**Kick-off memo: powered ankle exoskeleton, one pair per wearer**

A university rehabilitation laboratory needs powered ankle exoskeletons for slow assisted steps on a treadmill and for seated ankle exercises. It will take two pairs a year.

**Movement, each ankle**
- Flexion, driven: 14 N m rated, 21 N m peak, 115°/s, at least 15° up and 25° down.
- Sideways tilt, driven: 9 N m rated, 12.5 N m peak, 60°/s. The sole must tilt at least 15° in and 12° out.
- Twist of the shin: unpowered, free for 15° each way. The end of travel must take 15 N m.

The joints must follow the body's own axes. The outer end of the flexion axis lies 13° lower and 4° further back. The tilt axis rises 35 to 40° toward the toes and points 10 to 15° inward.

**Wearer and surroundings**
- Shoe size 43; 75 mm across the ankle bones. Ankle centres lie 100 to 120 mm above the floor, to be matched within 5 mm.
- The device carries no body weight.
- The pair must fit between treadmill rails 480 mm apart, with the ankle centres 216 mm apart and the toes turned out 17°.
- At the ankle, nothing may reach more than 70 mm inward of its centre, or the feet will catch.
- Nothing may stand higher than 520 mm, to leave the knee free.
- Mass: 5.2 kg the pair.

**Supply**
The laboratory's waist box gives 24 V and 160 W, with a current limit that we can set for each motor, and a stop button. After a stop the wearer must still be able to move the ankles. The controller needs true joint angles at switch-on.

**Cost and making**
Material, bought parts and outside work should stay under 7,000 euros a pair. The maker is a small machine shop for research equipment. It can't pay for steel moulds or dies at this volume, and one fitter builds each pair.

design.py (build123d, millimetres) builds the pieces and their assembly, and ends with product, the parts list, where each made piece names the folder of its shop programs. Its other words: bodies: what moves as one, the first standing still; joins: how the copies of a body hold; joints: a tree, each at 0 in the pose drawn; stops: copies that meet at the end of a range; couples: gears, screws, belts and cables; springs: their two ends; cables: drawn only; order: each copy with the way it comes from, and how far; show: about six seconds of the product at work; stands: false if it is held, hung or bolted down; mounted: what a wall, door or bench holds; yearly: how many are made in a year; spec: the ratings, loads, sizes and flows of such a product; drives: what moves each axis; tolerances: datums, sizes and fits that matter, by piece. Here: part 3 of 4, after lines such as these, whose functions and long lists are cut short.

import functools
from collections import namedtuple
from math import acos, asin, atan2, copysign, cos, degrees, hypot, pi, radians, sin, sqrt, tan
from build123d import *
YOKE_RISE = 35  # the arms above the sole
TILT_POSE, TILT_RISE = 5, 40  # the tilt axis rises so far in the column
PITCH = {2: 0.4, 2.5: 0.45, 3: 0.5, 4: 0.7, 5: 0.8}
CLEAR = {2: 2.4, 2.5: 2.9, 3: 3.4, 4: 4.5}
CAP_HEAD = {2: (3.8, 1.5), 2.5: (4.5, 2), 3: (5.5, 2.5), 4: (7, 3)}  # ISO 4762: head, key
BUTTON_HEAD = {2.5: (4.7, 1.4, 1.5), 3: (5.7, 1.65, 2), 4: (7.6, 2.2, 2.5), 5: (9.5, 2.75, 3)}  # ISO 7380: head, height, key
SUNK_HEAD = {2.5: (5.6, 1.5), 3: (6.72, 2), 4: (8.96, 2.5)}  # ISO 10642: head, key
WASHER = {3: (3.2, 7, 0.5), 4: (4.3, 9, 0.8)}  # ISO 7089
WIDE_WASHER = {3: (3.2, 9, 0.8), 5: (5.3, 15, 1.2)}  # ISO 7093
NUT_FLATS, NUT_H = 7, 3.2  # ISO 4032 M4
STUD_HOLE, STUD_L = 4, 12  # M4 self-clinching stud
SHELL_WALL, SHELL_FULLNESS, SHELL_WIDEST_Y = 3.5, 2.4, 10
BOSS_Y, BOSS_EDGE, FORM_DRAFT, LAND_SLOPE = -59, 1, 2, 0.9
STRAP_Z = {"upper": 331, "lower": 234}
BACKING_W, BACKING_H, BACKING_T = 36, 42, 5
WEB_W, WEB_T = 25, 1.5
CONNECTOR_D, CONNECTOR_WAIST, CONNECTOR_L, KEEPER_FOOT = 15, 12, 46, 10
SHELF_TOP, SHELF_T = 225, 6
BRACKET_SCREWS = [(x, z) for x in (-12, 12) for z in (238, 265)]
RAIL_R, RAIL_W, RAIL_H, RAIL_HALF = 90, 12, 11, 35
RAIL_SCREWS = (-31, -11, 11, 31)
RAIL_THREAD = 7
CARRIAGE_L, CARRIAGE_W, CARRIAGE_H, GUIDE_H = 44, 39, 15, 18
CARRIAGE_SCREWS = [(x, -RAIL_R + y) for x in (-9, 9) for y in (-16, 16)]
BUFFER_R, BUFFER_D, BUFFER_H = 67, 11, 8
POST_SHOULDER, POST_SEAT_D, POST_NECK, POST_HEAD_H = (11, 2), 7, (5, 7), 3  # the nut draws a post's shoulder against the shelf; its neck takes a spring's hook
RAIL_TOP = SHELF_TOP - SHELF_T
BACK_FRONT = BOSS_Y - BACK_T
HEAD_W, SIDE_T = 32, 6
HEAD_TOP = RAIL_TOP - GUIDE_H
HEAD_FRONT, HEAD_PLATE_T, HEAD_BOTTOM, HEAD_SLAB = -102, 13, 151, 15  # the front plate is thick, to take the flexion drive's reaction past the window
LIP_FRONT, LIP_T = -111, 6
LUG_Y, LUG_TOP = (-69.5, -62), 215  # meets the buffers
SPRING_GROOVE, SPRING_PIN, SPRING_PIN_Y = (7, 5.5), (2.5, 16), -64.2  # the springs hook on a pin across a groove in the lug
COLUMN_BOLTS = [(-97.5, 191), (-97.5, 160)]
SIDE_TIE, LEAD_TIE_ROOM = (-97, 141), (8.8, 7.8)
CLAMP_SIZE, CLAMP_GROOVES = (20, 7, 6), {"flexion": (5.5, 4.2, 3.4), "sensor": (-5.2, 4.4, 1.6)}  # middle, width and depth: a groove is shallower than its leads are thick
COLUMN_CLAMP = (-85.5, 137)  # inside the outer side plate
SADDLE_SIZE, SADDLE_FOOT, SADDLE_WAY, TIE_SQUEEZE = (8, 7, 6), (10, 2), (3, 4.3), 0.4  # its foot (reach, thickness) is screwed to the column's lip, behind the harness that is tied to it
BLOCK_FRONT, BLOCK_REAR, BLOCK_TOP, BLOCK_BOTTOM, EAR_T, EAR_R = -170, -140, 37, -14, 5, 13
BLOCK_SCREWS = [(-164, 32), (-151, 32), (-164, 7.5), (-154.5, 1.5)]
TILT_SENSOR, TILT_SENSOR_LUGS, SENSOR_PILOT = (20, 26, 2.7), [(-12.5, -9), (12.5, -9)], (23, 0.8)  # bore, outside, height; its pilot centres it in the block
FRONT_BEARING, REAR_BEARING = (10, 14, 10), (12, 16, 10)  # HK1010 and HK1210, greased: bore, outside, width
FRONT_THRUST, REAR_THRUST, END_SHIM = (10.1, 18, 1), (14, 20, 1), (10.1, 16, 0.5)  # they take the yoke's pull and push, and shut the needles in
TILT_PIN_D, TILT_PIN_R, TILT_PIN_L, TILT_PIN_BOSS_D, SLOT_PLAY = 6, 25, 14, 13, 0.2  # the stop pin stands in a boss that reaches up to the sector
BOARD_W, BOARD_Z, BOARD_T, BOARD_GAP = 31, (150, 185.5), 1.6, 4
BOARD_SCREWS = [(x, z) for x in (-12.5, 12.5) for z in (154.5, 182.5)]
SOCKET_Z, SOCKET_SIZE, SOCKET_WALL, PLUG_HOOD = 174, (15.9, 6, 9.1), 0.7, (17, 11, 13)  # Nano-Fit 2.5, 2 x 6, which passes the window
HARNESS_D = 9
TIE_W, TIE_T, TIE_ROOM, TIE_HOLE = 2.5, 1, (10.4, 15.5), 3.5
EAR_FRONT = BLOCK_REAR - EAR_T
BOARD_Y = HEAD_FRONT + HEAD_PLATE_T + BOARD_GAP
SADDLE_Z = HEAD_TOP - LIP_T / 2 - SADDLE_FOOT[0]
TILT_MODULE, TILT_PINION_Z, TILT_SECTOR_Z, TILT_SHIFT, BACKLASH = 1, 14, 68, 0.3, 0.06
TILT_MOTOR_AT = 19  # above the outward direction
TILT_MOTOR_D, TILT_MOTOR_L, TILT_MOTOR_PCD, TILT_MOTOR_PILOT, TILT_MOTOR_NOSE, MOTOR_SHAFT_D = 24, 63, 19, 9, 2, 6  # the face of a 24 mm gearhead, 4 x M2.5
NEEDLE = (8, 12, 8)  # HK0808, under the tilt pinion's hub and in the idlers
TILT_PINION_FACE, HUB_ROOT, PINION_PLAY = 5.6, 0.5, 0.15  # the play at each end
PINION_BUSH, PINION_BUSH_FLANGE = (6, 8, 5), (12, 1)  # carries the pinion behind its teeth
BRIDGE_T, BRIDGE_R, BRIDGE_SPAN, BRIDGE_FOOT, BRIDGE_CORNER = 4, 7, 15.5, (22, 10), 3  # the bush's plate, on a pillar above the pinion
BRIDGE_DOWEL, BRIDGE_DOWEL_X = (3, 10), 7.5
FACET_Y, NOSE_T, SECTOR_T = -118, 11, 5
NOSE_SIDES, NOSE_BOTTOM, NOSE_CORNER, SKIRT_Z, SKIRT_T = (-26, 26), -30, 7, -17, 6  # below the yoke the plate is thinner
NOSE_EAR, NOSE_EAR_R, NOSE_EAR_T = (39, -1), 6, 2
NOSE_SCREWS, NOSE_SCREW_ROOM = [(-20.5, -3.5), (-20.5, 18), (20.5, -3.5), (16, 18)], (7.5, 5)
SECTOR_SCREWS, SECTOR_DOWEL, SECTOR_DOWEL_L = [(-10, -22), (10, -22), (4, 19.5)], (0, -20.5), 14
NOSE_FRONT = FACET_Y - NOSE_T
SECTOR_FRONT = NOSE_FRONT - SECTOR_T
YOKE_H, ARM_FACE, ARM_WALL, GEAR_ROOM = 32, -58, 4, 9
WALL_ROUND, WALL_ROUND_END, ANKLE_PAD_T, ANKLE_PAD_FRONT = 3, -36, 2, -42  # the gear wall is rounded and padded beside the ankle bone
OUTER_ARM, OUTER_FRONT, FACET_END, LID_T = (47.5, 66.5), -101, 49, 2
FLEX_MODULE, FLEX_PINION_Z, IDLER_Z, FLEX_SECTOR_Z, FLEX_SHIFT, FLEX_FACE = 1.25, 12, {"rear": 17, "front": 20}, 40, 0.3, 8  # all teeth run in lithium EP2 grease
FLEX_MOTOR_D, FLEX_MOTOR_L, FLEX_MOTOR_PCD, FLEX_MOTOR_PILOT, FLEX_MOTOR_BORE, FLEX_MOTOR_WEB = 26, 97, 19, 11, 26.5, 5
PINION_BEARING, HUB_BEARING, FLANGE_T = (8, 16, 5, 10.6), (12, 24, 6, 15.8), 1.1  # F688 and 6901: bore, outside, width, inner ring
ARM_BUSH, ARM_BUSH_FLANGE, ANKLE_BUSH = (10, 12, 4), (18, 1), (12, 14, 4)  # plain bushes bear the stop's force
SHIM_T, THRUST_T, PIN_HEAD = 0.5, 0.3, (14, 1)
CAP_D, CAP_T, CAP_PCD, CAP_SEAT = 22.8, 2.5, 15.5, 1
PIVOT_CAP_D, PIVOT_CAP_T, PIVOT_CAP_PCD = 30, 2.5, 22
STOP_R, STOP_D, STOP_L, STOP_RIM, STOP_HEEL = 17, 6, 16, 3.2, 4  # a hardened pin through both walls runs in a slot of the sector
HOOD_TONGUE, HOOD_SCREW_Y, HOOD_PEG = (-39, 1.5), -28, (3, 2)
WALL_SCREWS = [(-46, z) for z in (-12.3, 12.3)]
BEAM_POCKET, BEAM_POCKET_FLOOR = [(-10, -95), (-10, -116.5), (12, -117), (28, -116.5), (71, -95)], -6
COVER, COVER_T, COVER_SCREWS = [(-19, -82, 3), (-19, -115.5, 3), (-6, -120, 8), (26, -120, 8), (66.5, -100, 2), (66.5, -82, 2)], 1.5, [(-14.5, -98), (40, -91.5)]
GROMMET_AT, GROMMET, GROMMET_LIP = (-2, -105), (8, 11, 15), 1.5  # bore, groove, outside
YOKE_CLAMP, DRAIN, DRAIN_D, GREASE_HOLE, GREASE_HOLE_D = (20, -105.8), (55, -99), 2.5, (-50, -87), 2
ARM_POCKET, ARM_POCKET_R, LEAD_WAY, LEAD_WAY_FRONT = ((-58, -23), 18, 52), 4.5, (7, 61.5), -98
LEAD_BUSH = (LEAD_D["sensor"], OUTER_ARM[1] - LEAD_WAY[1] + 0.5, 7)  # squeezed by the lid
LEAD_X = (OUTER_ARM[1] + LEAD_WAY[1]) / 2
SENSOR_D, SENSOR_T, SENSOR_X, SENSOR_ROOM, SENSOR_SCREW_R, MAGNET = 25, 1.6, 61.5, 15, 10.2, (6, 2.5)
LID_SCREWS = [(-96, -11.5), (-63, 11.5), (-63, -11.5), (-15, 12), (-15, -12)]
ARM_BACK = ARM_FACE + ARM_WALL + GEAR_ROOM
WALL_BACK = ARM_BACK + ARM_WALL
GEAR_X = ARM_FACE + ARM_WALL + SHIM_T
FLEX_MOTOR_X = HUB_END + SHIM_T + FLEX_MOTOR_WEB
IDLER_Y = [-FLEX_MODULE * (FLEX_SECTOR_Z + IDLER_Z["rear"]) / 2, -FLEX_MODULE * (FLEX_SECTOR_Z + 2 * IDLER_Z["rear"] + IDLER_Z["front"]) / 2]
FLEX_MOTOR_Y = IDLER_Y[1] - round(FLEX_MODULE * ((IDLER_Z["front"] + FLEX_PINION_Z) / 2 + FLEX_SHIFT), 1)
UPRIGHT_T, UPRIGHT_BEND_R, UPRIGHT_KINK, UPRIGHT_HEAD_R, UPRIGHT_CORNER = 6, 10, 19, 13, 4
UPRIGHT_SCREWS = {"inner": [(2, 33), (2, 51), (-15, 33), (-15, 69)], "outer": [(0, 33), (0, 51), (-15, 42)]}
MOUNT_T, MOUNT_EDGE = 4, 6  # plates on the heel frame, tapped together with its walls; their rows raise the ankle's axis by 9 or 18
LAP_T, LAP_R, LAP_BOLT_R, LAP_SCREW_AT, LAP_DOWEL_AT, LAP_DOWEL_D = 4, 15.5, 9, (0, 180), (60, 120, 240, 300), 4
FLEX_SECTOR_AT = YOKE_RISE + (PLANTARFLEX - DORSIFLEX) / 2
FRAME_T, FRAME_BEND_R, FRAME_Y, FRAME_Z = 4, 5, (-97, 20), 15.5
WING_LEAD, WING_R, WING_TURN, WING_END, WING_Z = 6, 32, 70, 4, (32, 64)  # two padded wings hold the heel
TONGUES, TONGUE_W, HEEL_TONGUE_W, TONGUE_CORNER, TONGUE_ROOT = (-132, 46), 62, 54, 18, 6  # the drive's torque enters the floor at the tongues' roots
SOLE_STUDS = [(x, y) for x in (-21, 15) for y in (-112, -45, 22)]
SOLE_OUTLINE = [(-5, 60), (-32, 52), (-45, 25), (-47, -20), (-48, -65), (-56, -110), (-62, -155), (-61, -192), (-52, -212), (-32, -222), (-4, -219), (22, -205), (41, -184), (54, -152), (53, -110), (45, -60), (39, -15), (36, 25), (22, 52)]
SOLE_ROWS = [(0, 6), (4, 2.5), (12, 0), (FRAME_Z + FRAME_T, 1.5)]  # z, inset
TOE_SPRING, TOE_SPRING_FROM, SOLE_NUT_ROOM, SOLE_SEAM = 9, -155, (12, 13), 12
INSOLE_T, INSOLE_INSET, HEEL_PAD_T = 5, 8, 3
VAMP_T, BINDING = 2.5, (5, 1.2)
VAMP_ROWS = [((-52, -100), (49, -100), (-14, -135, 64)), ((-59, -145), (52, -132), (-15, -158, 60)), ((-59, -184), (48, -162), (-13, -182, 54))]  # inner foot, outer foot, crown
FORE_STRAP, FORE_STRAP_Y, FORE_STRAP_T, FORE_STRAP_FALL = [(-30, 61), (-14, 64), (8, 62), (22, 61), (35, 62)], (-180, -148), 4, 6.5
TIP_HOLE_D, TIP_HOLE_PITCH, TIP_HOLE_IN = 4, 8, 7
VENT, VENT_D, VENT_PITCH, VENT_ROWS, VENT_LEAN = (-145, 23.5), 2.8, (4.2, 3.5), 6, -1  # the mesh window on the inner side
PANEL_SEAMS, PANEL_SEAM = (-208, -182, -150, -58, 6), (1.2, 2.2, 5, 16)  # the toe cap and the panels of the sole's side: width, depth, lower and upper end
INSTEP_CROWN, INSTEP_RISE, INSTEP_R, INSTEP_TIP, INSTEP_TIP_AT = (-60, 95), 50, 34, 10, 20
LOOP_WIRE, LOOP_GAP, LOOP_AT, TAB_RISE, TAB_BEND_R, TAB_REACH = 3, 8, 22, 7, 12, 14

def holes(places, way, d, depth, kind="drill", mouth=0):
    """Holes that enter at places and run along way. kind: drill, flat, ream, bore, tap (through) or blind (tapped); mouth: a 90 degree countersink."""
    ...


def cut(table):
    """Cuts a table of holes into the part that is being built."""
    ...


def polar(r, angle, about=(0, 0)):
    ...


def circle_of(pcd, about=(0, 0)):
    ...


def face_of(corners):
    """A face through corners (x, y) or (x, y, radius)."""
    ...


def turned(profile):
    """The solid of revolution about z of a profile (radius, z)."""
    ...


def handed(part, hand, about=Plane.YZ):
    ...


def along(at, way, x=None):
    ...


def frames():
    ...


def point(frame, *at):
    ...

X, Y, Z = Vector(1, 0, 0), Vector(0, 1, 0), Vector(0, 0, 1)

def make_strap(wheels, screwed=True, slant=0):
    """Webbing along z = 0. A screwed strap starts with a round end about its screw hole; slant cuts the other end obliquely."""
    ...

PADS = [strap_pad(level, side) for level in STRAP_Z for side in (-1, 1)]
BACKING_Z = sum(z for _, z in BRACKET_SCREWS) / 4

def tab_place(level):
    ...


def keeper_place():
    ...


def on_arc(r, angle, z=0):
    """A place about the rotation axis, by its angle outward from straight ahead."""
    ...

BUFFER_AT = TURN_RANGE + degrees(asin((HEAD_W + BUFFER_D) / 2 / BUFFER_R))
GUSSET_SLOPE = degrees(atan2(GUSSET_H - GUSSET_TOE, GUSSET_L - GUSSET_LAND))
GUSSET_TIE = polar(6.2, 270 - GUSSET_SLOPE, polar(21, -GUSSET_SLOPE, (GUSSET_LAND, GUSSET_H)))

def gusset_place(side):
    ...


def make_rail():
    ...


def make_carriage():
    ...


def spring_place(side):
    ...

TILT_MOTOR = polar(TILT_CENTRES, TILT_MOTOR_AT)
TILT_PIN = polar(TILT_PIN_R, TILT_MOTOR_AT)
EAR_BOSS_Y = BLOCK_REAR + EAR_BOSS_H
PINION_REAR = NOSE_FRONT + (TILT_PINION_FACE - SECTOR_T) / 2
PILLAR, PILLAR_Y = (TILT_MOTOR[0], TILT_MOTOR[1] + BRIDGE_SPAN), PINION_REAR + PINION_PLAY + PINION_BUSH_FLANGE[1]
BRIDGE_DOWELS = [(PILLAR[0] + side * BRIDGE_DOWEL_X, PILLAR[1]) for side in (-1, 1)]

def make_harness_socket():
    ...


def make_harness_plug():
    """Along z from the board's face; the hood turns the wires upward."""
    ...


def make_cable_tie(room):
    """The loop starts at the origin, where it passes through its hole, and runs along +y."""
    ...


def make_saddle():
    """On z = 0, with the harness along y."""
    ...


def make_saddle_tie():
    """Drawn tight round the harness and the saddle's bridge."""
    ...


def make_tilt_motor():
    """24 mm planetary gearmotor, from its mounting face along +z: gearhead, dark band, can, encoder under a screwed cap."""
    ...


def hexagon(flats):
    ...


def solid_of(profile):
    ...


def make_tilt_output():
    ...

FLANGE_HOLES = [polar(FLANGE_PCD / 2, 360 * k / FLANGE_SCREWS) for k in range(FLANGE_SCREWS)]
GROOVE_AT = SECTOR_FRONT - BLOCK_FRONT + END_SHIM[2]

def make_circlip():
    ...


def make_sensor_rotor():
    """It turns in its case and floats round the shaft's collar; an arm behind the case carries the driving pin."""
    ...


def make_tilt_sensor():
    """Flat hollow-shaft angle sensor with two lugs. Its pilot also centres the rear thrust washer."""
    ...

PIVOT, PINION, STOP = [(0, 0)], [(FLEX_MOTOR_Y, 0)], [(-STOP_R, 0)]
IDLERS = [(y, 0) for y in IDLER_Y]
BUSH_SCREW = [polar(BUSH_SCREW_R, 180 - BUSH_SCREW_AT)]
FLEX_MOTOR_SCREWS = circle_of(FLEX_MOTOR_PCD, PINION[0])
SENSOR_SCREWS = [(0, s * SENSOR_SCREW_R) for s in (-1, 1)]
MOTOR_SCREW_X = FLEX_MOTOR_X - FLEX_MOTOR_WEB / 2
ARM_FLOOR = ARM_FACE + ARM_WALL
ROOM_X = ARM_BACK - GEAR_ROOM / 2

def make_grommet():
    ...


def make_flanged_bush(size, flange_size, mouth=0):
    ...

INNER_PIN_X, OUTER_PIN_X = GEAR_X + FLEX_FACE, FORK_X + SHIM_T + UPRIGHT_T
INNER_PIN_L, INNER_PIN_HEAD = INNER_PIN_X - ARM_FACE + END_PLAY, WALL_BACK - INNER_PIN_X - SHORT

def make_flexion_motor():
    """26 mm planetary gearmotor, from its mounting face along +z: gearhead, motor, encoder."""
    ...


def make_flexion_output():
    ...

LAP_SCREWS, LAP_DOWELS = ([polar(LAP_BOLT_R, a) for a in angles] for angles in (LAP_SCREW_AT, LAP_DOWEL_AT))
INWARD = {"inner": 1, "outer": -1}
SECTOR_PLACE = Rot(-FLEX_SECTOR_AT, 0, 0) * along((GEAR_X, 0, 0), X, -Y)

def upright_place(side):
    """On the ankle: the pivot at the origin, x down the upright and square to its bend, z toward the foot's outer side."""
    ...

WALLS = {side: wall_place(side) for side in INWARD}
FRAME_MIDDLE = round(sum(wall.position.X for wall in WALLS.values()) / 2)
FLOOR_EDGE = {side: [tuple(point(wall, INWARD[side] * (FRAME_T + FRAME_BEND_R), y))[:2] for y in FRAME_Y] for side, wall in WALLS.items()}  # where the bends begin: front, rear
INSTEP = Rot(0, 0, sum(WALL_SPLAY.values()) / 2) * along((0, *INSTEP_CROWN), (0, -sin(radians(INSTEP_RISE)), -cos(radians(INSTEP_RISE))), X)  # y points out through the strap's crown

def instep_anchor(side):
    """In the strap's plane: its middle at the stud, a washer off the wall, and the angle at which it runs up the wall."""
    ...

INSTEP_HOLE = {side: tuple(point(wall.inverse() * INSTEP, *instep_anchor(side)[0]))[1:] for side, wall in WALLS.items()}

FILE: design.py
def sole_rim(inset, z=0, limits=None):
    rim = []
    for a, b, c in zip(SOLE_OUTLINE[-1:] + SOLE_OUTLINE, SOLE_OUTLINE, SOLE_OUTLINE[1:] + SOLE_OUTLINE):
        rim.append(Vector(*b, z) + Z.cross(Vector(c) - Vector(a)).normalized() * inset)
    return Wire([Edge.make_spline(rim, periodic=True)])


@functools.cache
def make_sole(hand):
    if hand < 0:
        return handed(make_sole(1), hand)
    toe = min(y for _, y in SOLE_OUTLINE) - 4
    rocker = ((TOE_SPRING_FROM - toe) ** 2 + TOE_SPRING**2) / (2 * TOE_SPRING)
    with BuildPart() as sole:
        add(Solid.make_loft([sole_rim(inset, z) for z, inset in SOLE_ROWS]))
        with BuildSketch(Plane.YZ):
            with Locations((TOE_SPRING_FROM, 0)):
                Rectangle(TOE_SPRING_FROM - toe, 2 * TOE_SPRING, align=(Align.MAX, Align.CENTER))
            with Locations((TOE_SPRING_FROM, rocker - 0.05)):
                Circle(rocker, mode=Mode.SUBTRACT)
            with Locations([(y, 0) for y in (-150, -138, -126, -96, -82, -68, -24, -10, 4, 40)]):
                Rectangle(3, 4)  # tread
        extrude(amount=80, both=True, mode=Mode.SUBTRACT)
        extrude(Face(sole_rim(-3, SOLE_SEAM), [sole_rim(1, SOLE_SEAM)]), 1, dir=Z, mode=Mode.SUBTRACT)
        with BuildSketch(Plane.XY.offset(PANEL_SEAM[2])):
            with Locations([(0, y) for y in PANEL_SEAMS]):
                Rectangle(160, PANEL_SEAM[0])
            add(Face(sole_rim(PANEL_SEAM[1])), mode=Mode.SUBTRACT)
        extrude(amount=PANEL_SEAM[3] - PANEL_SEAM[2], mode=Mode.SUBTRACT)
        with BuildSketch(Plane.XY.offset(FRAME_Z)):  # the footbed is cut back for the heel frame
            with Locations((0, sum(FRAME_Y) / 2)):
                Rectangle(160, FRAME_Y[1] - FRAME_Y[0] + 3)
            with Locations((FRAME_MIDDLE, sum(TONGUES) / 2)):
                RectangleRounded(TONGUE_W + 11, TONGUES[1] - TONGUES[0] + 2, TONGUE_CORNER)
        extrude(amount=2 * FRAME_T, mode=Mode.SUBTRACT)
        under = [(x, y, 0) for x, y in SOLE_STUDS]
        cut(holes(under, Z, CLEAR[4], FRAME_Z) + holes(under, Z, *SOLE_NUT_ROOM))
    return sole.part


def vamp_section(row, out, wall):
    inner, outer, crown = Vector(*row[0], FRAME_Z + FRAME_T), Vector(*row[1], FRAME_Z + FRAME_T), Vector(row[2])
    middle, half = (inner + outer) / 2, (outer - inner) / 2
    reach = lambda t: (abs(cos(t)) ** 2.3 + abs(sin(t)) ** 2.3) ** (-1 / 2.3)
    arch = lambda off: [middle + (half * (1 + off / half.length) * cos(t) + (crown - middle) * (1 + off / (crown.Z - middle.Z)) * sin(t)) * reach(t) for t in (k * pi / 10 for k in range(11))]
    a, b = arch(out), arch(out - wall)
    return Wire([Edge.make_spline(a, parameters=list(range(11))), Edge.make_line(a[-1], b[-1]), Edge.make_spline(b[::-1], parameters=list(range(11))), Edge.make_line(b[0], a[0])])


def fore_strap():
    """It falls toward the toes with the upper, and ends in a round tip with three eyelets."""
    wide, middle, (end, high) = FORE_STRAP_Y[1] - FORE_STRAP_Y[0], sum(FORE_STRAP_Y) / 2, FORE_STRAP[-1]
    with BuildPart() as strap:
        with BuildSketch(Plane.XZ.offset(-FORE_STRAP_Y[1])):
            with BuildLine():
                top, under = ([(x, z + off) for x, z in FORE_STRAP] for off in (FORE_STRAP_T / 2, -FORE_STRAP_T))
                Spline(top)
                Spline(under[:3] + [(x, z - FORE_STRAP_T / 4) for x, z in FORE_STRAP[3:]])
                Line(top[0], under[0])
                Line(top[-1], (end, high - FORE_STRAP_T / 4))
            make_face()
        extrude(amount=hypot(wide, FORE_STRAP_FALL), dir=Vector(0, -wide, -FORE_STRAP_FALL).normalized())
        with BuildSketch(Plane.XY.offset(high)):
            with Locations((end, middle)):
                Rectangle(20, wide + 2)
                RectangleRounded(40, wide + 0.2, 10, align=(Align.MAX, Align.CENTER), mode=Mode.SUBTRACT)
            with Locations([(end - TIP_HOLE_IN, middle + k * TIP_HOLE_PITCH) for k in (-1, 0, 1)]):
                Circle(TIP_HOLE_D / 2)
        extrude(amount=wide, both=True, mode=Mode.SUBTRACT)
    return strap.part


@functools.cache
def make_vamp(hand):
    """The sandal's upper over the forefoot, with its bound edge, its strap and the strap's loop."""
    if hand < 0:
        return handed(make_vamp(1), hand)
    shifted = lambda row, y: [(at[0], at[1] + y, *at[2:]) for at in row]
    with BuildPart() as vamp:
        add(Solid.make_loft([vamp_section(row, 0, VAMP_T) for row in VAMP_ROWS]))
        add(Solid.make_loft([vamp_section(shifted(VAMP_ROWS[-1], y), BINDING[1], VAMP_T + 1.5 * BINDING[1]) for y in (BINDING[0] - 2, -2)]))
        add(fore_strap())
        with BuildSketch(Plane.YZ.offset(-35)):
            with Locations([(VENT[0] + VENT_PITCH[0] * (k - (VENT_ROWS - row) / 2) + VENT_LEAN * row, VENT[1] + VENT_PITCH[1] * row) for row in range(VENT_ROWS) for k in range(VENT_ROWS + 1 - row)]):
                Circle(VENT_D / 2)
        extrude(amount=-30, mode=Mode.SUBTRACT)
        with BuildSketch(Plane((FORE_STRAP[0][0] - 1, sum(FORE_STRAP_Y) / 2, FORE_STRAP[0][1] - 7), x_dir=(1, 0, 0.3), z_dir=(-0.3, -0.2, 1))):
            RectangleRounded(15, FORE_STRAP_Y[1] - FORE_STRAP_Y[0] + 7, 3)
            RectangleRounded(8, FORE_STRAP_Y[1] - FORE_STRAP_Y[0] + 1, 1, mode=Mode.SUBTRACT)
        extrude(amount=5)
    return vamp.part


def make_insole():
    (inner_front, inner_rear), (outer_front, outer_rear) = FLOOR_EDGE.values()
    with BuildPart() as insole:
        with BuildSketch():
            add(Face(sole_rim(INSOLE_INSET)))
            add(face_of([(-80, -240), (80, -240), (80, FRAME_Y[0] - 60), outer_front, (*outer_rear, 25), (FRAME_MIDDLE + 14, TONGUES[1], 15), (FRAME_MIDDLE - 14, TONGUES[1], 15), (*inner_rear, 25), inner_front, (-80, FRAME_Y[0] - 60)]), mode=Mode.INTERSECT)
        extrude(amount=INSOLE_T / 2, both=True)
    return insole.part


# The instep strap: a short tab is folded round a steel loop on the inner side and bar-tacked; the long strap passes
# through the loop and closes on itself with hooks and pile.
FOLD_R = LOOP_WIRE / 2 + WEB_T / 2 + 0.1
(TAB_STUD, TAB_WAY), (STRAP_STUD, STRAP_WAY) = instep_anchor("inner"), instep_anchor("outer")
OUTER_BEND = polar(INSTEP_R, STRAP_WAY + 90, polar(TAB_RISE, STRAP_WAY, STRAP_STUD))
TAB_BEND = polar(TAB_BEND_R, TAB_WAY - 90, polar(TAB_RISE, TAB_WAY, TAB_STUD))
LOOP_BARS = [polar(FOLD_R, LOOP_AT + 90, polar(at, LOOP_AT, polar(TAB_BEND_R, LOOP_AT + 90, TAB_BEND))) for at in (TAB_REACH, TAB_REACH + LOOP_GAP + LOOP_WIRE)]


def instep_tab_wheels():
    return [(*polar(-WEB_W / 2, TAB_WAY, TAB_STUD), 0), (*TAB_BEND, -TAB_BEND_R), (*LOOP_BARS[0], FOLD_R), (*polar(TAB_BEND_R + WEB_T + 0.05, LOOP_AT + 92, TAB_BEND), 0)]


def instep_strap_wheels():
    r = INSTEP_R
    return [(*polar(-WEB_W / 2, STRAP_WAY, STRAP_STUD), 0), (*OUTER_BEND, r), (*LOOP_BARS[1], -FOLD_R), (*OUTER_BEND, -r - WEB_T - 0.05), (*polar(INSTEP_TIP, INSTEP_TIP_AT - 90, polar(r + WEB_T + 0.05, INSTEP_TIP_AT, OUTER_BEND)), 0)]


def make_instep_tab():
    return make_strap(instep_tab_wheels())


def make_instep_strap():
    return make_strap(instep_strap_wheels())


def make_instep_loop():
    wide, long = LOOP_GAP + LOOP_WIRE, WEB_W + 3 + LOOP_WIRE
    with BuildPart() as loop:
        with BuildSketch(Plane.XZ):
            RectangleRounded(wide + LOOP_WIRE, long + LOOP_WIRE, 1.5 * LOOP_WIRE)
            RectangleRounded(wide - LOOP_WIRE, long - LOOP_WIRE, 0.5 * LOOP_WIRE, mode=Mode.SUBTRACT)
        extrude(amount=LOOP_WIRE / 2, both=True)
        fillet(loop.edges().filter_by(Plane.XZ), 0.48 * LOOP_WIRE)
    return loop.part


# ================================================================ standard parts
def hex_socket(key, top, depth):
    extrude(Pos(0, 0, top) * face_of(hexagon(key)), depth, dir=-Z, mode=Mode.SUBTRACT)


@functools.cache
def make_screw(standard, d, length):
    tip = [(0, -length), (0.38 * d, -length), (d / 2, 0.12 * d - length)]
    with BuildPart() as screw:
        if standard == "ISO4762":
            head, key = CAP_HEAD[d]
            add(turned(tip + [(d / 2, 0), (head / 2, 0), (head / 2, 0.9 * d), (0.45 * head, d), (0, d)]))
            hex_socket(key, d, 0.55 * d)
        elif standard == "ISO7380":
            head, high, key = BUTTON_HEAD[d]
            add(turned(tip + [(d / 2, 0), (head / 2, 0), (head / 2, 0.15 * high), (0.45 * head, 0.4 * high), (0.34 * head, 0.76 * high), (0.2 * head, high), (0, high)]))
            hex_socket(key, high, 0.6 * high)
        else:
            head, key = SUNK_HEAD[d]
            add(turned(tip + [(d / 2, (d - head) / 2), (head / 2, 0), (0, 0)]))
            hex_socket(key, 0, 0.44 * d)
    return screw.part


def make_ring(bore, outside, high):
    return turned([(bore / 2, 0), (outside / 2, 0), (outside / 2, high), (bore / 2, high)])


def make_nut(kind):
    with BuildPart() as nut:
        with BuildSketch():
            RegularPolygon(NUT_FLATS / 2, 6, major_radius=False)
        extrude(amount=NUT_H)
        add(solid_of([(3.5, 0), (4.1, 0.45), (4.1, NUT_H - 0.45), (3.5, NUT_H)]), mode=Mode.INTERSECT)
        if kind == "dome":
            add(solid_of([(3.3, NUT_H)] + [polar(3.25, a, (0, 4.75)) for a in (0, 18, 36, 54, 72, 86)]))
        if kind == "lock":
            add(solid_of([(3.3, NUT_H), (2.8, 5)]))
        cut(holes([(0, 0, 0)], Z, 4, 5.5 if kind == "dome" else 5))
    return nut.part


def make_dowel(d, length):
    return solid_of([(0.4 * d, 0), (d / 2, 0.1 * d), (d / 2, length - 0.1 * d), (0.4 * d, length)])


def make_inner_ring(bearing):
    r, rim, wide = bearing[0] / 2, bearing[3] / 2, bearing[2]
    return turned([(r + 0.2, 0), (rim, 0), (rim, wide), (r + 0.2, wide), (r, wide - 0.2), (r, 0.2)])


def make_outer_ring(bearing, flange=False):
    """With its shields; a flange lies at z = 0."""
    _, outside, wide, inner = bearing
    r, shield, race = outside / 2, inner / 2 + 0.05, outside / 2 - 1.3
    rim = [(r + 1, 0), (r + 1, FLANGE_T), (r, FLANGE_T)] if flange else [(r, 0)]
    return turned([(shield, 0.3), (race, 0.3), (race, 0), *rim, (r, wide), (race, wide), (race, wide - 0.3), (shield, wide - 0.3)])


def make_needle_bearing(bore, outside, wide):
    """The cup's lips stand clear of the shaft."""
    r, cup = bore / 2 + 0.02, outside / 2
    return turned([(r + 0.2, 0), (cup, 0), (cup, wide), (r + 0.2, wide), (r, wide - 0.8), (r, 0.8)])


def make_harness_connector():
    r, waist, half = CONNECTOR_D / 2, CONNECTOR_WAIST / 2, WEB_W / 2 + 0.2
    return solid_of([(r - 2, -CONNECTOR_L / 2), (r, 3 - CONNECTOR_L / 2), (r, -half), (waist, -half), (waist, half), (r, half), (r, CONNECTOR_L / 2 - 1), (r - 1, CONNECTOR_L / 2)])


# ================================================================ where every copy sits
LEGS = {1: "left", -1: "right"}
FRAMES = frames()
Seat = namedtuple("Seat", "body frame places mirror")


def seat(body, frame, *places, mirror="x"):
    """Copies on one leg. mirror: the piece's own axis along which it is symmetric, or along which its other hand is mirrored."""
    return Seat(body, frame, places, mirror)


def driven(places, way):
    """Screws that go in along way."""
    return [along(at, -Vector(way)) for at in places]


def across_arm(x, places, way=1):
    return [along((x, y, z), X * way, Y) for y, z in places]

def on_walls(inside, places, way=-1):
    """Copies at places[side] of both heel walls, so far inside their outer faces; z points outward, or with way = 1 toward the foot."""
    return [wall * at for side, wall in WALLS.items() for at in across_arm(INWARD[side] * inside, places[side], INWARD[side] * way)]


def flat_on_wall(side, inside):
    return WALLS[side] * Plane.YZ.offset(INWARD[side] * inside).location


def on_tilt_axis(y, at=(0, 0), turn=0, way=-1):
    return along((at[0], y, at[1]), Y * way, (cos(radians(turn)), 0, sin(radians(turn))))


def meshing(tooth, teeth, other, toward=0):
    """The angle of a tooth of the other gear, which lies toward that angle."""
    return toward + 180 + (180 - (tooth - toward) * teeth) / other


def train_place(x, y, tooth, way=1):
    return along((x, y, 0), X * way, (0, -cos(radians(tooth)), sin(radians(tooth))))


TILT_TOOTH = meshing(TILT_POSE, TILT_SECTOR_Z, TILT_PINION_Z, TILT_MOTOR_AT)
IDLER_TOOTH = [meshing(FLEX_SECTOR_AT - YOKE_RISE, FLEX_SECTOR_Z, IDLER_Z["rear"])]
IDLER_TOOTH.append(meshing(IDLER_TOOTH[0], *IDLER_Z.values()))
FLEX_TOOTH = meshing(IDLER_TOOTH[1], IDLER_Z["front"], FLEX_PINION_Z)
TILT_PINION_PLACE = on_tilt_axis(PINION_REAR, TILT_MOTOR, TILT_TOOTH)
COLUMN_HALF, WASHER_T = HEAD_W / 2 + SIDE_T, WASHER[4][2]
BOARD_PLACE = Plane.XZ.offset(-BOARD_Y - BOARD_T).location * Pos(0, BOARD_Z[0])
SOCKET_PLACE = BOARD_PLACE * Pos(0, SOCKET_Z - BOARD_Z[0], BOARD_T)
BUFFERS = [on_arc(BUFFER_R, s * BUFFER_AT) for s in (-1, 1)]
SOLE_TOP = FRAME_Z + FRAME_T
GUSSET_TIE_PLACE = gusset_place(0) * along((*GUSSET_TIE, 0), polar(1, -GUSSET_SLOPE), -Z)
HARNESS_WAY = [((5, 66, 269), (1, -0.4, -0.4)), ((45, 10, 290), (0.1, -1, 0.7)), ((37, -43, 292), (-0.3, -1, -0.5)), ((22, -64, 283), (-1, -0.8, -0.3)), ((5, -75, 271), (-0.7, -0.5, -1))]  # round the shell; banded at the last three
CLAMP_PLACES = {"column": along((HEAD_W / 2, *COLUMN_CLAMP), -X, Y), "yoke": along((*YOKE_CLAMP, BEAM_POCKET_FLOOR), Z, Y)}
CLAMPS = [FRAMES["column"].inverse() * FRAMES[body] * at for body, at in CLAMP_PLACES.items()]
SADDLE_PLACE = along((0, LIP_FRONT, SADDLE_Z), -Y, X)
INSTEP_STUDS, GROMMET_Z = {side: [at] for side, at in INSTEP_HOLE.items()}, (YOKE_H + COVER_T) / 2
SIDE_TIE_PLACE = along((HEAD_W / 2 + LEAD_TIE_ROOM[0] / 2 - 0.1, *SIDE_TIE), Z, -X)

SEATS = {
    "Shell": seat("shin", "shin", Pos()),
    "Liner": seat("shin", "shin", Pos()),
    "Backing plate": seat("shin", "shin", along((0, BOSS_Y + SHELL_WALL + BACKING_T, BACKING_Z), -Y, X)),
    "Shelf": seat("shin", "shin", Pos(0, 0, RAIL_TOP)),
    "Back plate": seat("shin", "shin", Pos(0, BOSS_Y, SHELF_TOP)),
    "Gusset": seat("shin", "shin", *[gusset_place(side) for side in (-1, 1)], mirror="z"),
    "Middle gusset": seat("shin", "shin", gusset_place(0), mirror="z"),
    "Bracket screw": seat("shin", "shin", *driven([(x, BACK_FRONT, z) for x, z in BRACKET_SCREWS], Y)),
    "Guide rail": seat("shin", "shin", Pos(0, 0, RAIL_TOP)),
    "Rail screw": seat("shin", "shin", *driven([on_arc(RAIL_R, a, SHELF_TOP - 0.1) for a in RAIL_SCREWS], -Z)),
    "Buffer post": seat("shin", "shin", *[along(at + Z * RAIL_TOP, -Z, X) for at in BUFFERS]),
    "Stop buffer": seat("shin", "shin", *[Pos(at + Z * (RAIL_TOP - POST_SHOULDER[1] - BUFFER_H)) for at in BUFFERS]),
    "Buffer washer": seat("shin", "shin", *[Pos(at + Z * SHELF_TOP) for at in BUFFERS]),
    "Buffer nut": seat("shin", "shin", *[Pos(at + Z * (SHELF_TOP + WASHER_T)) for at in BUFFERS]),
    "Inner centring spring": seat("shin", "shin", spring_place(-1)),
    "Outer centring spring": seat("shin", "shin", spring_place(1)),
    "Calf tab": seat("shin", "shin", *[tab_place(level) for level in STRAP_Z], mirror="z"),
    "Upper calf strap": seat("shin", "shin", Pos(0, 0, STRAP_Z["upper"]), mirror="z"),
    "Lower calf strap": seat("shin", "shin", Pos(0, 0, STRAP_Z["lower"]), mirror="z"),
    "Strap screw": seat("shin", "shin", *[along(pad.offset(-SHELL_WALL).origin, -pad.z_dir) for pad in PADS]),
    "Strap washer": seat("shin", "shin", *[pad.offset(WEB_T).location for pad in PADS]),
    "Strap nut": seat("shin", "shin", *[pad.offset(WEB_T + WASHER_T).location for pad in PADS]),
    "Connector keeper": seat("shin", "shin", keeper_place(), mirror="z"),
    "Harness connector": seat("shin", "shin", keeper_place() * Pos(0, CONNECTOR_WAIST / 2)),
    "Harness tie": seat("shin", "shin", GUSSET_TIE_PLACE, mirror="z"),
    "Harness band": seat("shin", "shin", *[along(*at) * Pos(0, 0, -TIE_W / 2) for at in HARNESS_WAY[2:]]),
    "Guide carriage": seat("column", "column", Pos(0, 0, RAIL_TOP)),
    "Column head": seat("column", "column", Pos()),
    "Spring pin": seat("column", "column", Pos(0, SPRING_PIN_Y, LUG_TOP - SPRING_PIN[1])),
    "Front carriage screw": seat("column", "column", *driven([(x, y, HEAD_TOP - LIP_T) for x, y in CARRIAGE_SCREWS if y < HEAD_FRONT], Z)),
    "Rear carriage screw": seat("column", "column", *driven([(x, y, HEAD_TOP - HEAD_SLAB + 0.1) for x, y in CARRIAGE_SCREWS if y > HEAD_FRONT], Z)),
    "Junction board": seat("column", "column", BOARD_PLACE),
    "Board spacer": seat("column", "column", *[along((x, BOARD_Y, z), -Y) for x, z in BOARD_SCREWS]),
    "Board screw": seat("column", "column", *driven([(x, BOARD_Y + BOARD_T, z) for x, z in BOARD_SCREWS], -Y)),
    "Harness socket": seat("column", "column", SOCKET_PLACE),
    "Harness plug": seat("column", "column", SOCKET_PLACE),
    "Side plate": seat("column", "column", *[Plane.YZ.offset(s * (HEAD_W + SIDE_T) / 2).location for s in (-1, 1)], mirror="z"),
    "Column bolt": seat("column", "column", *driven([(-COLUMN_HALF, *at) for at in COLUMN_BOLTS], X)),
    "Column washer": seat("column", "column", *across_arm(COLUMN_HALF, COLUMN_BOLTS)),
    "Column nut": seat("column", "column", *across_arm(COLUMN_HALF + WASHER_T, COLUMN_BOLTS)),
    "Lead tie": seat("column", "column", SIDE_TIE_PLACE * Rot(0, 180, 0), mirror="z"),
    "Harness saddle": seat("column", "column", SADDLE_PLACE),
    "Saddle screw": seat("column", "column", SADDLE_PLACE * Pos(0, *SADDLE_FOOT)),
    "Saddle tie": seat("column", "column", SADDLE_PLACE, mirror="y"),
    "Lead clamp": seat(tuple(CLAMP_PLACES), "column", *CLAMPS, mirror="y"),
    "Clamp screw": seat(tuple(CLAMP_PLACES), "column", *[at * Pos(0, 0, CLAMP_SIZE[2]) for at in CLAMPS]),
    "Pivot block": seat("column", "block", Pos()),
    "Block washer": seat("column", "block", *across_arm(-COLUMN_HALF, BLOCK_SCREWS, -1), *across_arm(COLUMN_HALF, BLOCK_SCREWS)),
    "Block screw": seat("column", "block", *across_arm(-COLUMN_HALF - WASHER_T, BLOCK_SCREWS, -1), *across_arm(COLUMN_HALF + WASHER_T, BLOCK_SCREWS)),
    "Front tilt bearing": seat("column", "block", on_tilt_axis(BLOCK_FRONT + FRONT_THRUST[2], way=1)),
    "Rear tilt bearing": seat("column", "block", on_tilt_axis(BLOCK_REAR - REAR_THRUST[2])),
    "Front thrust washer": seat("column", "block", on_tilt_axis(BLOCK_FRONT, way=1)),
    "Rear thrust washer": seat("column", "block", on_tilt_axis(BLOCK_REAR)),
    "Tilt angle sensor": seat("column", "block", on_tilt_axis(BLOCK_REAR + TILT_SENSOR[2])),
    "Tilt sensor screw": seat("column", "block", *driven([(x, BLOCK_REAR + TILT_SENSOR[2], z) for x, z in TILT_SENSOR_LUGS], -Y)),
    "Tilt stop pin": seat("column", "block", on_tilt_axis(NOSE_FRONT - 0.5, TILT_PIN)),
    "Tilt gearmotor": seat("column", "block", on_tilt_axis(EAR_FRONT, TILT_MOTOR)),
    "Tilt motor screw": seat("column", "block", *driven([(x, BLOCK_REAR, z) for x, z in circle_of(TILT_MOTOR_PCD, TILT_MOTOR)], -Y)),
    "Tilt pinion bearing": seat("column", "block", on_tilt_axis(EAR_BOSS_Y, TILT_MOTOR)),
    "Pinion bridge": seat("column", "block", on_tilt_axis(PILLAR_Y + BRIDGE_T, TILT_MOTOR)),
    "Pinion bush": seat("column", "block", on_tilt_axis(PILLAR_Y - PINION_BUSH_FLANGE[1], TILT_MOTOR, way=1)),
    "Bridge dowel": seat("column", "block", *[on_tilt_axis(PILLAR_Y + BRIDGE_T, at) for at in BRIDGE_DOWELS]),
    "Bridge screw": seat("column", "block", on_tilt_axis(PILLAR_Y + BRIDGE_T - 0.1, PILLAR, way=1)),
    "Tilt gearmotor output": seat("tilt pinion", "block", on_tilt_axis(EAR_FRONT, TILT_MOTOR, TILT_TOOTH), mirror="y"),
    "Tilt pinion": seat("tilt pinion", "block", TILT_PINION_PLACE, mirror="y"),
    "Nose plate": seat("yoke", "nose", Pos()),
    "Nose screw": seat("yoke", "nose", *driven([(x, NOSE_FRONT + NOSE_SCREW_ROOM[1], z) for x, z in NOSE_SCREWS], Y)),
    "Nose ear screw": seat("yoke", "nose", *driven([(NOSE_EAR[0], FACET_Y - NOSE_EAR_T, NOSE_EAR[1])], Y)),
    "Tilt sector": seat("yoke", "nose", on_tilt_axis(NOSE_FRONT - SECTOR_T / 2), mirror="z"),
    "Sector screw": seat("yoke", "nose", *driven([(x, SECTOR_FRONT, z) for x, z in SECTOR_SCREWS], Y)),
    "Sector dowel": seat("yoke", "nose", on_tilt_axis(NOSE_FRONT + SKIRT_T - 0.5, SECTOR_DOWEL)),
    "Tilt shaft": seat("yoke", "nose", on_tilt_axis(SECTOR_FRONT)),
    "Flange screw with thread lock": seat("yoke", "nose", *driven([(x, FACET_Y - 0.1, z) for x, z in FLANGE_HOLES], -Y)),
    "Tilt end shim": seat("yoke", "nose", on_tilt_axis(BLOCK_FRONT)),
    "Circlip": seat("yoke", "nose", on_tilt_axis(SECTOR_FRONT - GROOVE_AT)),
    "Tilt angle sensor rotor": seat("yoke", "nose", on_tilt_axis(BLOCK_REAR + TILT_SENSOR[2])),
    "Yoke": seat("yoke", "yoke", Pos()),
    "Inner arm": seat("yoke", "yoke", Pos()),
    "Arm screw": seat("yoke", "yoke", *across_arm(WALL_BACK, WALL_SCREWS)),
    "Flexion gearmotor": seat("yoke", "yoke", *across_arm(FLEX_MOTOR_X, PINION)),
    "Flexion motor screw": seat("yoke", "yoke", *across_arm(MOTOR_SCREW_X, FLEX_MOTOR_SCREWS, -1)),
    "Idler pin": seat("yoke", "yoke", *across_arm(ARM_FACE - CAP_SEAT, IDLERS)),
    "Thrust washer": seat("yoke", "yoke", *across_arm(ARM_BACK - THRUST_T, IDLERS), *across_arm(ARM_BACK - GEAR_ROOM, IDLERS)),
    "Idler cap": seat("yoke", "yoke", *across_arm(ARM_FACE, IDLERS, -1)),
    "Cap screw": seat("yoke", "yoke", *across_arm(ARM_FACE - CAP_T + 0.1, [at for idler in IDLERS for at in circle_of(CAP_PCD, idler)], -1)),
    "Pinion bearing outer ring": seat("yoke", "yoke", *across_arm(ARM_FLOOR, PINION, -1)),
    "Hub bearing outer ring": seat("yoke", "yoke", *across_arm(ARM_BACK, PINION)),
    "Ankle bush": seat("yoke", "yoke", *across_arm(ARM_BACK, PIVOT), *across_arm(OUTER_ARM[0], PIVOT)),
    "Arm bush": seat("yoke", "yoke", *across_arm(ARM_FACE, PIVOT)),
    "Bush washer": seat("yoke", "yoke", *across_arm(ARM_FACE, BUSH_SCREW, -1)),
    "Bush screw": seat("yoke", "yoke", *across_arm(ARM_FACE - WASHER[3][2], BUSH_SCREW, -1)),
    "Flexion stop pin": seat("yoke", "yoke", *across_arm(WALL_BACK, STOP, -1)),
    "Upper gear hood": seat("yoke", "yoke", *across_arm(ROOM_X, PIVOT), mirror="z"),
    "Lower gear hood": seat("yoke", "yoke", *across_arm(ROOM_X, PIVOT), mirror="z"),
    "Hood screw": seat("yoke", "yoke", *[along((ROOM_X, HOOD_SCREW_Y, s * (YOKE_H / 2 + HOOD_TONGUE[1])), Z * s) for s in (1, -1)]),
    "Ankle pad": seat("yoke", "yoke", *across_arm(WALL_BACK + ANKLE_PAD_T / 2, PIVOT), mirror="z"),
    "Pivot cap": seat("yoke", "yoke", *across_arm(OUTER_ARM[0], PIVOT, -1)),
    "Pivot cap screw": seat("yoke", "yoke", *across_arm(OUTER_ARM[0] - PIVOT_CAP_T + 0.1, circle_of(PIVOT_CAP_PCD), -1)),
    "Angle sensor board": seat("yoke", "yoke", along((SENSOR_X + SENSOR_T, 0, 0), -X, Y), mirror="y"),
    "Sensor screw": seat("yoke", "yoke", *across_arm(SENSOR_X + SENSOR_T, SENSOR_SCREWS)),
    "Lead bush": seat("yoke", "yoke", along((LEAD_X, ARM_POCKET[0][0] - LEAD_BUSH[2], 0), Y, Z)),
    "Beam cover": seat("yoke", "yoke", Pos(0, 0, GROMMET_Z), mirror="z"),
    "Grommet": seat("yoke", "yoke", Pos(*GROMMET_AT, GROMMET_Z)),
    "Cover screw": seat("yoke", "yoke", *[Pos(*at, YOKE_H / 2 + COVER_T) for at in COVER_SCREWS]),
    "Yoke lid": seat("yoke", "yoke", *across_arm(OUTER_ARM[1] + LID_T / 2, PIVOT), mirror="z"),
    "Lid screw": seat("yoke", "yoke", *across_arm(OUTER_ARM[1] + LID_T, LID_SCREWS)),
    "Flexion gearmotor output": seat("flexion pinion", "yoke", train_place(FLEX_MOTOR_X, FLEX_MOTOR_Y, FLEX_TOOTH), mirror="y"),
    "Flexion pinion": seat("flexion pinion", "yoke", train_place(GEAR_X, FLEX_MOTOR_Y, FLEX_TOOTH), mirror="y"),
    "Pinion bearing inner ring": seat("flexion pinion", "yoke", *across_arm(ARM_FLOOR, PINION, -1)),
    "Hub bearing inner ring": seat("flexion pinion", "yoke", *across_arm(ARM_BACK, PINION)),
    "Pinion end washer": seat("flexion pinion", "yoke", *across_arm(ARM_FLOOR - PINION_BEARING[2], PINION, -1)),
    "Pinion end screw with thread lock": seat("flexion pinion", "yoke", *across_arm(ARM_FLOOR - PINION_BEARING[2] - WIDE_WASHER[3][2], PINION, -1)),
    "Rear idler": seat("rear idler", "yoke", train_place(GEAR_X, IDLER_Y[0], IDLER_TOOTH[0]), mirror="y"),
    "Front idler": seat("front idler", "yoke", train_place(GEAR_X, IDLER_Y[1], IDLER_TOOTH[1]), mirror="y"),
    "Needle bearing": seat(("rear idler", "front idler"), "yoke", *across_arm(GEAR_X, IDLERS)),
    "Flexion sector": seat("foot", "ankle", SECTOR_PLACE, mirror="y"),
    "Lap dowel": seat("foot", "ankle", *[SECTOR_PLACE * Pos(*at) for at in LAP_DOWELS]),
    "Lap screw": seat("foot", "ankle", *[SECTOR_PLACE * along((*at, 0.1), -Z) for at in LAP_SCREWS]),
    "Inner upright": seat("foot", "ankle", upright_place("inner"), mirror="y"),
    "Outer upright": seat("foot", "ankle", upright_place("outer"), mirror="y"),
    "Ankle thrust washer": seat("foot", "ankle", *across_arm(ARM_FLOOR, PIVOT)),
    "Inner ankle pin": seat("foot", "ankle", *across_arm(INNER_PIN_X, PIVOT, -1)),
    "Ankle end washer": seat("foot", "ankle", *across_arm(INNER_PIN_X - INNER_PIN_L, PIVOT, -1)),
    "Ankle end screw with thread lock": seat("foot", "ankle", *across_arm(INNER_PIN_X - INNER_PIN_L - WIDE_WASHER[5][2], PIVOT, -1)),
    "Outer ankle pin": seat("foot", "ankle", *across_arm(OUTER_PIN_X, PIVOT, -1)),
    "Sensor magnet": seat("foot", "ankle", *across_arm(OUTER_PIN_X + PIN_HEAD[1], PIVOT, -1)),
    "Heel frame": seat("foot", "foot", Pos()),
    "Inner mount": seat("foot", "foot", flat_on_wall("inner", -MOUNT_T / 2), mirror="z"),
    "Outer mount": seat("foot", "foot", flat_on_wall("outer", -MOUNT_T / 2), mirror="z"),
    "Upright washer": seat("foot", "foot", *on_walls(-MOUNT_T - UPRIGHT_T, UPRIGHT_SCREWS)),
    "Upright screw": seat("foot", "foot", *on_walls(-MOUNT_T - UPRIGHT_T - WASHER_T, UPRIGHT_SCREWS)),
    "Sole stud": seat("foot", "foot", *[along((x, y, SOLE_TOP), -Z) for x, y in SOLE_STUDS]),
    "Sole washer": seat("foot", "foot", *[along((x, y, SOLE_NUT_ROOM[1]), -Z) for x, y in SOLE_STUDS]),
    "Sole nut": seat("foot", "foot", *[along((x, y, SOLE_NUT_ROOM[1] - WASHER_T), -Z) for x, y in SOLE_STUDS]),
    "Sandal sole": seat("foot", "foot", Pos()),
    "Sandal upper": seat("foot", "foot", Pos()),
    "Insole": seat("foot", "foot", Pos(0, 0, SOLE_TOP + INSOLE_T / 2), mirror="z"),
    "Inner heel pad": seat("foot", "foot", flat_on_wall("inner", FRAME_T + HEEL_PAD_T / 2), mirror="z"),
    "Outer heel pad": seat("foot", "foot", flat_on_wall("outer", FRAME_T + HEEL_PAD_T / 2), mirror="z"),
    "Wing pad": seat("foot", "foot", *[wall * along((INWARD[side] * FRAME_T, FRAME_Y[1], sum(WING_Z) / 2), -Z * INWARD[side], Y) for side, wall in WALLS.items()], mirror="z"),
    "Instep tab": seat("foot", "foot", INSTEP, mirror="z"),
    "Instep strap": seat("foot", "foot", INSTEP, mirror="z"),
    "Instep loop": seat("foot", "foot", INSTEP * Pos(*polar((LOOP_GAP + LOOP_WIRE) / 2, LOOP_AT, LOOP_BARS[0])) * Rot(0, 0, LOOP_AT)),
    "Instep stud": seat("foot", "foot", *on_walls(FRAME_T, INSTEP_STUDS)),
    "Instep washer": seat("foot", "foot", *on_walls(0, INSTEP_STUDS), *on_walls(-WASHER_T - WEB_T, INSTEP_STUDS)),
    "Instep nut": seat("foot", "foot", *on_walls(-2 * WASHER_T - WEB_T, INSTEP_STUDS)),
}
HANDED = ("Shell", "Liner", "Upper calf strap", "Lower calf strap", "Pivot block", "Nose plate", "Yoke", "Inner arm", "Inner upright", "Outer upright", "Heel frame", "Sandal sole", "Sandal upper")


def mirrored(v, leg):
    return Vector(leg * v.X, v.Y, v.Z)


def places(name, legs=LEGS):
    """Where the copies of a piece stand in the product: the left leg's, then the right leg's."""
    at = SEATS[name]
    for leg in legs:
        for place in at.places:
            plane = Plane(FRAMES[at.frame] * place)
            x, z = (mirrored(v, leg) * (leg if at.mirror == axis else 1) for axis, v in (("x", plane.x_dir), ("z", plane.z_dir)))
            yield along(mirrored(plane.origin, leg), z, x)


def place(name, leg):
    return next(places(name, [leg]))


def copies(name, leg):
    count = len(SEATS[name].places)
    return [f"{name} {LEGS[leg]}-1"] if name in HANDED else [f"{name}-{k + 1 + count * (leg < 0)}" for k in range(count)]


def spot(leg, frame, *at):
    return [round(v, 4) for v in mirrored(point(FRAMES[frame], *at), leg)]


def heading(leg, frame, way):
    return [round(v, 6) for v in mirrored(point(FRAMES[frame], *way) - FRAMES[frame].position, leg).normalized()]


def screw(standard, d, length, black=False):
    """Black screws are alloy steel, 10.9 or better."""
    return {"bought": f"{standard} M{d}x{length}", "finish": "blackened steel" if black or standard == "ISO4762" else "stainless steel"}, lambda: make_screw(standard, d, length)


def washer(d):
    return {"bought": f"ISO7089 M{d}"}, lambda: make_ring(*WASHER[d])


def wide_washer(d, finish="steel"):
    return ring(f"wide washer ISO 7093 M{d}", *WIDE_WASHER[d], finish=finish)


def needle_bearing(bore, outside, wide, grams):
    return unit(f"drawn cup needle bearing HK{bore:02}{wide:02} {bore}x{outside}x{wide}", grams, "steel", lambda: make_needle_bearing(bore, outside, wide), "bearing steel 100Cr6")


def dowel(d, length):
    return {"bought": f"ISO2338 {d}x{length}"}, lambda: make_dowel(d, length)


def hard_pin(d, fit, length):
    return {"bought": f"hardened and ground dowel pin {d}{fit} x {length:g}", "material": "bearing steel 100Cr6", "finish": "steel"}, lambda: make_dowel(d, length)


def ring(name, bore, outside, high, material="steel C45", finish="steel"):
    return {"bought": name, "material": material, "finish": finish}, lambda: make_ring(bore, outside, high)


def tapped(places, d, start, end):
    return [{"male": False, "d": d, "pitch": PITCH[d], "from": [x, y, start], "to": [x, y, end]} for x, y in places]


def unit(name, grams, finish, make, material="steel C45", **more):
    return {"bought": name, "grams": grams, "finish": finish, "material": material, **more}, make


def cable_tie(make):
    return unit("cable tie 2.5 x 100", 0.2, "black plastic", make, "PA6")


GUIDE = "curved profile rail guide size 12, R90 x 70 deg, rail with ball carriage"  # the radius is made to order
TILT_DRIVE = "DC motor 24 V 20 W with planetary gearhead 24 mm, 186:1, 2 N m rated, 2.8 N m peak, with encoder"
FLEX_DRIVE = "DC motor 24 V 60 W with planetary gearhead 26 mm, 150:1, 5.5 N m rated, 8.1 N m peak, with encoder"
ANGLE_SENSOR = "hollow-shaft potentiometer 10k with driving pin, 2.7 mm flat, angle sensor 5 V"
FLANGED_BEARING = "flanged ball bearing F688-2RS 8x16x5"
NUT, DOME_NUT, LOCK_NUT = (({"bought": f"{standard} M4"}, functools.partial(make_nut, kind)) for standard, kind in (("ISO4032", "plain"), ("DIN1587", "dome"), ("ISO10511", "lock")))
STUD = {"bought": f"STUD M4x{STUD_L}"}, lambda: solid_of([(2, 0), (2, STUD_L - 0.48), (1.52, STUD_L)])
NEEDLE_BEARING = needle_bearing(*NEEDLE, 3)
BOUGHT = {
    "Bracket screw": screw("ISO4762", 4, 14),
    "Guide rail": unit(GUIDE, 90, "blackened steel", make_rail, threads=tapped([polar(RAIL_R, a - 90) for a in RAIL_SCREWS], 3, 0, -RAIL_THREAD)),
    "Guide carriage": unit(GUIDE, 80, "#22262c paint", make_carriage, threads=tapped(CARRIAGE_SCREWS, 4, -GUIDE_H, 6 - GUIDE_H)),
    "Rail screw": screw("ISO10642", 3, 12),
    "Stop buffer": ring("polyurethane buffer sleeve 6.8 x 11 x 8", POST_SEAT_D - 0.2, BUFFER_D, BUFFER_H, "TPU", "black rubber"),
    "Spring pin": hard_pin(SPRING_PIN[0], "m6", SPRING_PIN[1]),
    "Buffer washer": washer(4),
    "Buffer nut": LOCK_NUT,
    "Strap screw": screw("ISO7380", 4, 10),
    "Strap washer": washer(4),
    "Strap nut": DOME_NUT,
    "Harness connector": unit("circular supply and signal inlet plug, 12 pole, 24 V 5 A, keyed", 22, "black plastic", make_harness_connector, "PA6-GF30"),
    "Harness tie": cable_tie(lambda: make_cable_tie(TIE_ROOM)),
    "Harness band": ring("cable tie 2.5 x 100", HARNESS_D - TIE_SQUEEZE, HARNESS_D - TIE_SQUEEZE + 2 * TIE_T, TIE_W, "PA6", "black plastic"),
    "Lead tie": cable_tie(lambda: make_cable_tie(LEAD_TIE_ROOM)),
    "Harness saddle": unit("cable tie saddle 8 x 17.5 with foot for M3", 0.4, "white plastic", make_saddle, "PA6"),
    "Saddle screw": screw("ISO7380", 3, 6),
    "Saddle tie": cable_tie(make_saddle_tie),
    "Clamp screw": screw("ISO7380", 3, 12),
    "Front carriage screw": screw("ISO4762", 4, 10),
    "Rear carriage screw": screw("ISO10642", 4, 20),  # flush, so that the board comes out backward
    "Board spacer": ring("aluminium spacer 2.7 x 5 x 4", 2.7, 5, BOARD_GAP, "aluminium 6061-T6", "aluminium"),
    "Board screw": screw("ISO4762", 2.5, 10),
    "Harness socket": unit("Nano-Fit 2.5 header 2 x 6, vertical, 105310, 4.5 A", 2, "black plastic", make_harness_socket, "PBT-GF30"),
    "Harness plug": unit("Nano-Fit 2.5 plug 2 x 6, 105308, with latch and angled hood, keyed, 4.5 A", 5, "white plastic", make_harness_plug, "PA6"),
    "Column bolt": screw("ISO4762", 4, 55),
    "Column washer": washer(4),
    "Column nut": LOCK_NUT,
    "Block washer": washer(4),
    "Block screw": screw("ISO4762", 4, 14),
    "Tilt angle sensor": unit(ANGLE_SENSOR, 2, "black plastic", make_tilt_sensor, "PBT-GF30"),
    "Tilt angle sensor rotor": unit(ANGLE_SENSOR, 0.3, "white plastic", make_sensor_rotor, "PBT-GF30"),
    "Front tilt bearing": needle_bearing(*FRONT_BEARING, 4.1),
    "Rear tilt bearing": needle_bearing(*REAR_BEARING, 4.6),
    "Front thrust washer": ring("PTFE-faced steel thrust washer 10 x 18 x 1", *FRONT_THRUST, finish="blackened steel"),
    "Rear thrust washer": ring("PTFE-faced steel thrust washer 14 x 20 x 1", *REAR_THRUST, finish="blackened steel"),
    "Flange screw with thread lock": screw("ISO10642", 4, 10, black=True),
    "Tilt end shim": ring("shim ring DIN 988 10 x 16 x 0.5", *END_SHIM, "spring steel", "blackened steel"),
    "Circlip": unit("circlip DIN 471 10 x 1", 0.3, "blackened steel", make_circlip, "spring steel", flexible=True),
    "Tilt sensor screw": screw("ISO7380", 3, 6),
    "Tilt stop pin": hard_pin(TILT_PIN_D, "m6", TILT_PIN_L),
    "Tilt gearmotor": unit(TILT_DRIVE, 145, "aluminium", make_tilt_motor, threads=tapped(circle_of(TILT_MOTOR_PCD), 2.5, 0, 4)),
    "Tilt gearmotor output": unit(TILT_DRIVE, 5, "steel", make_tilt_output, "alloy steel 42CrMo4"),
    "Tilt motor screw": screw("ISO4762", 2.5, 8),
    "Tilt pinion bearing": NEEDLE_BEARING,
    "Pinion bush": unit("flanged polymer plain bearing bush 6 x 8 x 5, 80 MPa", 0.2, "black plastic", lambda: make_flanged_bush(PINION_BUSH, PINION_BUSH_FLANGE, HUB_ROOT), "PA6-GF30"),
    "Bridge dowel": dowel(*BRIDGE_DOWEL),
    "Bridge screw": screw("ISO10642", 4, 12, black=True),
    "Nose screw": screw("ISO4762", 4, 14),
    "Nose ear screw": screw("ISO4762", 3, 8),
    "Sector screw": screw("ISO4762", 4, 10),
    "Sector dowel": dowel(4, SECTOR_DOWEL_L),
    "Arm screw": screw("ISO7380", 3, 10),
    "Flexion gearmotor": unit(FLEX_DRIVE, 290, "stainless steel", make_flexion_motor, threads=tapped(circle_of(FLEX_MOTOR_PCD), 2.5, 0, 5)),
    "Flexion gearmotor output": unit(FLEX_DRIVE, 9, "steel", make_flexion_output, "alloy steel 42CrMo4"),
    "Flexion motor screw": screw("ISO4762", 2.5, 6),
    "Idler pin": hard_pin(NEEDLE[0], "h6", WALL_BACK - ARM_FACE + CAP_SEAT),  # the needles run on it
    "Thrust washer": ring("shim ring DIN 988 8 x 14 x 0.3", 8.1, 14, THRUST_T, "spring steel"),
    "Cap screw": screw("ISO10642", 2.5, 6, black=True),
    "Pinion bearing outer ring": unit(FLANGED_BEARING, 3, "steel", lambda: make_outer_ring(PINION_BEARING, True)),
    "Pinion bearing inner ring": unit(FLANGED_BEARING, 1.4, "steel", lambda: make_inner_ring(PINION_BEARING)),
    "Hub bearing outer ring": ({"bought": "BEARING 6901"}, lambda: make_outer_ring(HUB_BEARING)),
    "Hub bearing inner ring": ({"bought": "BEARING 6901"}, lambda: make_inner_ring(HUB_BEARING)),
    "Ankle bush": ring("polymer plain bearing bush 12 x 14 x 4, 80 MPa", ANKLE_BUSH[0] + 0.02, *ANKLE_BUSH[1:], "PA6-GF30", "dark grey plastic"),
    "Arm bush": unit("flanged polymer plain bearing bush 10 x 12 x 4, 80 MPa", 0.4, "black plastic", lambda: make_flanged_bush(ARM_BUSH, ARM_BUSH_FLANGE), "PA6-GF30"),
    "Ankle thrust washer": ring("polymer thrust washer 10 x 18 x 0.5", ARM_BUSH[0] + 0.1, ARM_BUSH_FLANGE[0], SHIM_T, "PA6-GF30", "dark grey plastic"),
    "Bush washer": washer(3),
    "Bush screw": screw("ISO4762", 3, 4),
    "Flexion stop pin": hard_pin(STOP_D, "m6", STOP_L),
    "Hood screw": screw("ISO7380", 3, 6),
    "Grommet": unit("split rubber grommet 8 x 11 x 1.5", 0.4, "black rubber", make_grommet, "rubber"),
    "Cover screw": screw("ISO7380", 3, 6),
    "Pivot cap screw": screw("ISO10642", 2.5, 6),  # flush, beside the ankle bone
    "Sensor screw": screw("ISO4762", 2, 4),
    "Lead bush": ring("split rubber cable bush 2 x 5.5 x 7", *LEAD_BUSH, "rubber", "black rubber"),
    "Lid screw": screw("ISO7380", 3, 6),
    "Pinion end washer": wide_washer(3),
    "Pinion end screw with thread lock": screw("ISO7380", 3, 5),
    "Needle bearing": NEEDLE_BEARING,
    "Lap dowel": dowel(LAP_DOWEL_D, FLEX_FACE),
    "Lap screw": screw("ISO10642", 2.5, 8),
    "Ankle end washer": wide_washer(5, "blackened steel"),

    "Ankle end screw with thread lock": screw("ISO7380", 5, 8),
    "Sensor magnet": ({"bought": "MAGNET 6x2.5"}, lambda: solid_of([(2.85, 0), (3, 0.2), (3, MAGNET[1] - 0.2), (2.85, MAGNET[1])])),  # magnetised across its diameter
    "Upright washer": washer(4),
    "Upright screw": screw("ISO4762", 4, 14),
    "Sole stud": STUD,
    "Sole washer": washer(4),
    "Sole nut": NUT,
    "Instep loop": unit("welded steel strap loop 25 mm", 4, "stainless steel", make_instep_loop, "stainless steel 304"),
    "Instep stud": STUD,
    "Instep washer": washer(4),
    "Instep nut": DOME_NUT,
}
shape = functools.cache(lambda name: BOUGHT[name][1]())

ALLOY, SHEET, GEAR_STEEL, SHAFT_STEEL = ("aluminium 6061-T6", "aluminium"), ("aluminium 5052-H32", "aluminium"), ("case-hardening steel 16MnCr5", "steel"), ("alloy steel 42CrMo4", "steel")
WEBBING, PAD, BOARD, SPRING_STEEL = ("fabric", "#1e1f21 fabric"), ("foam", "#3a3a3c foam"), ("FR4", "black plastic"), ("spring steel", "steel")
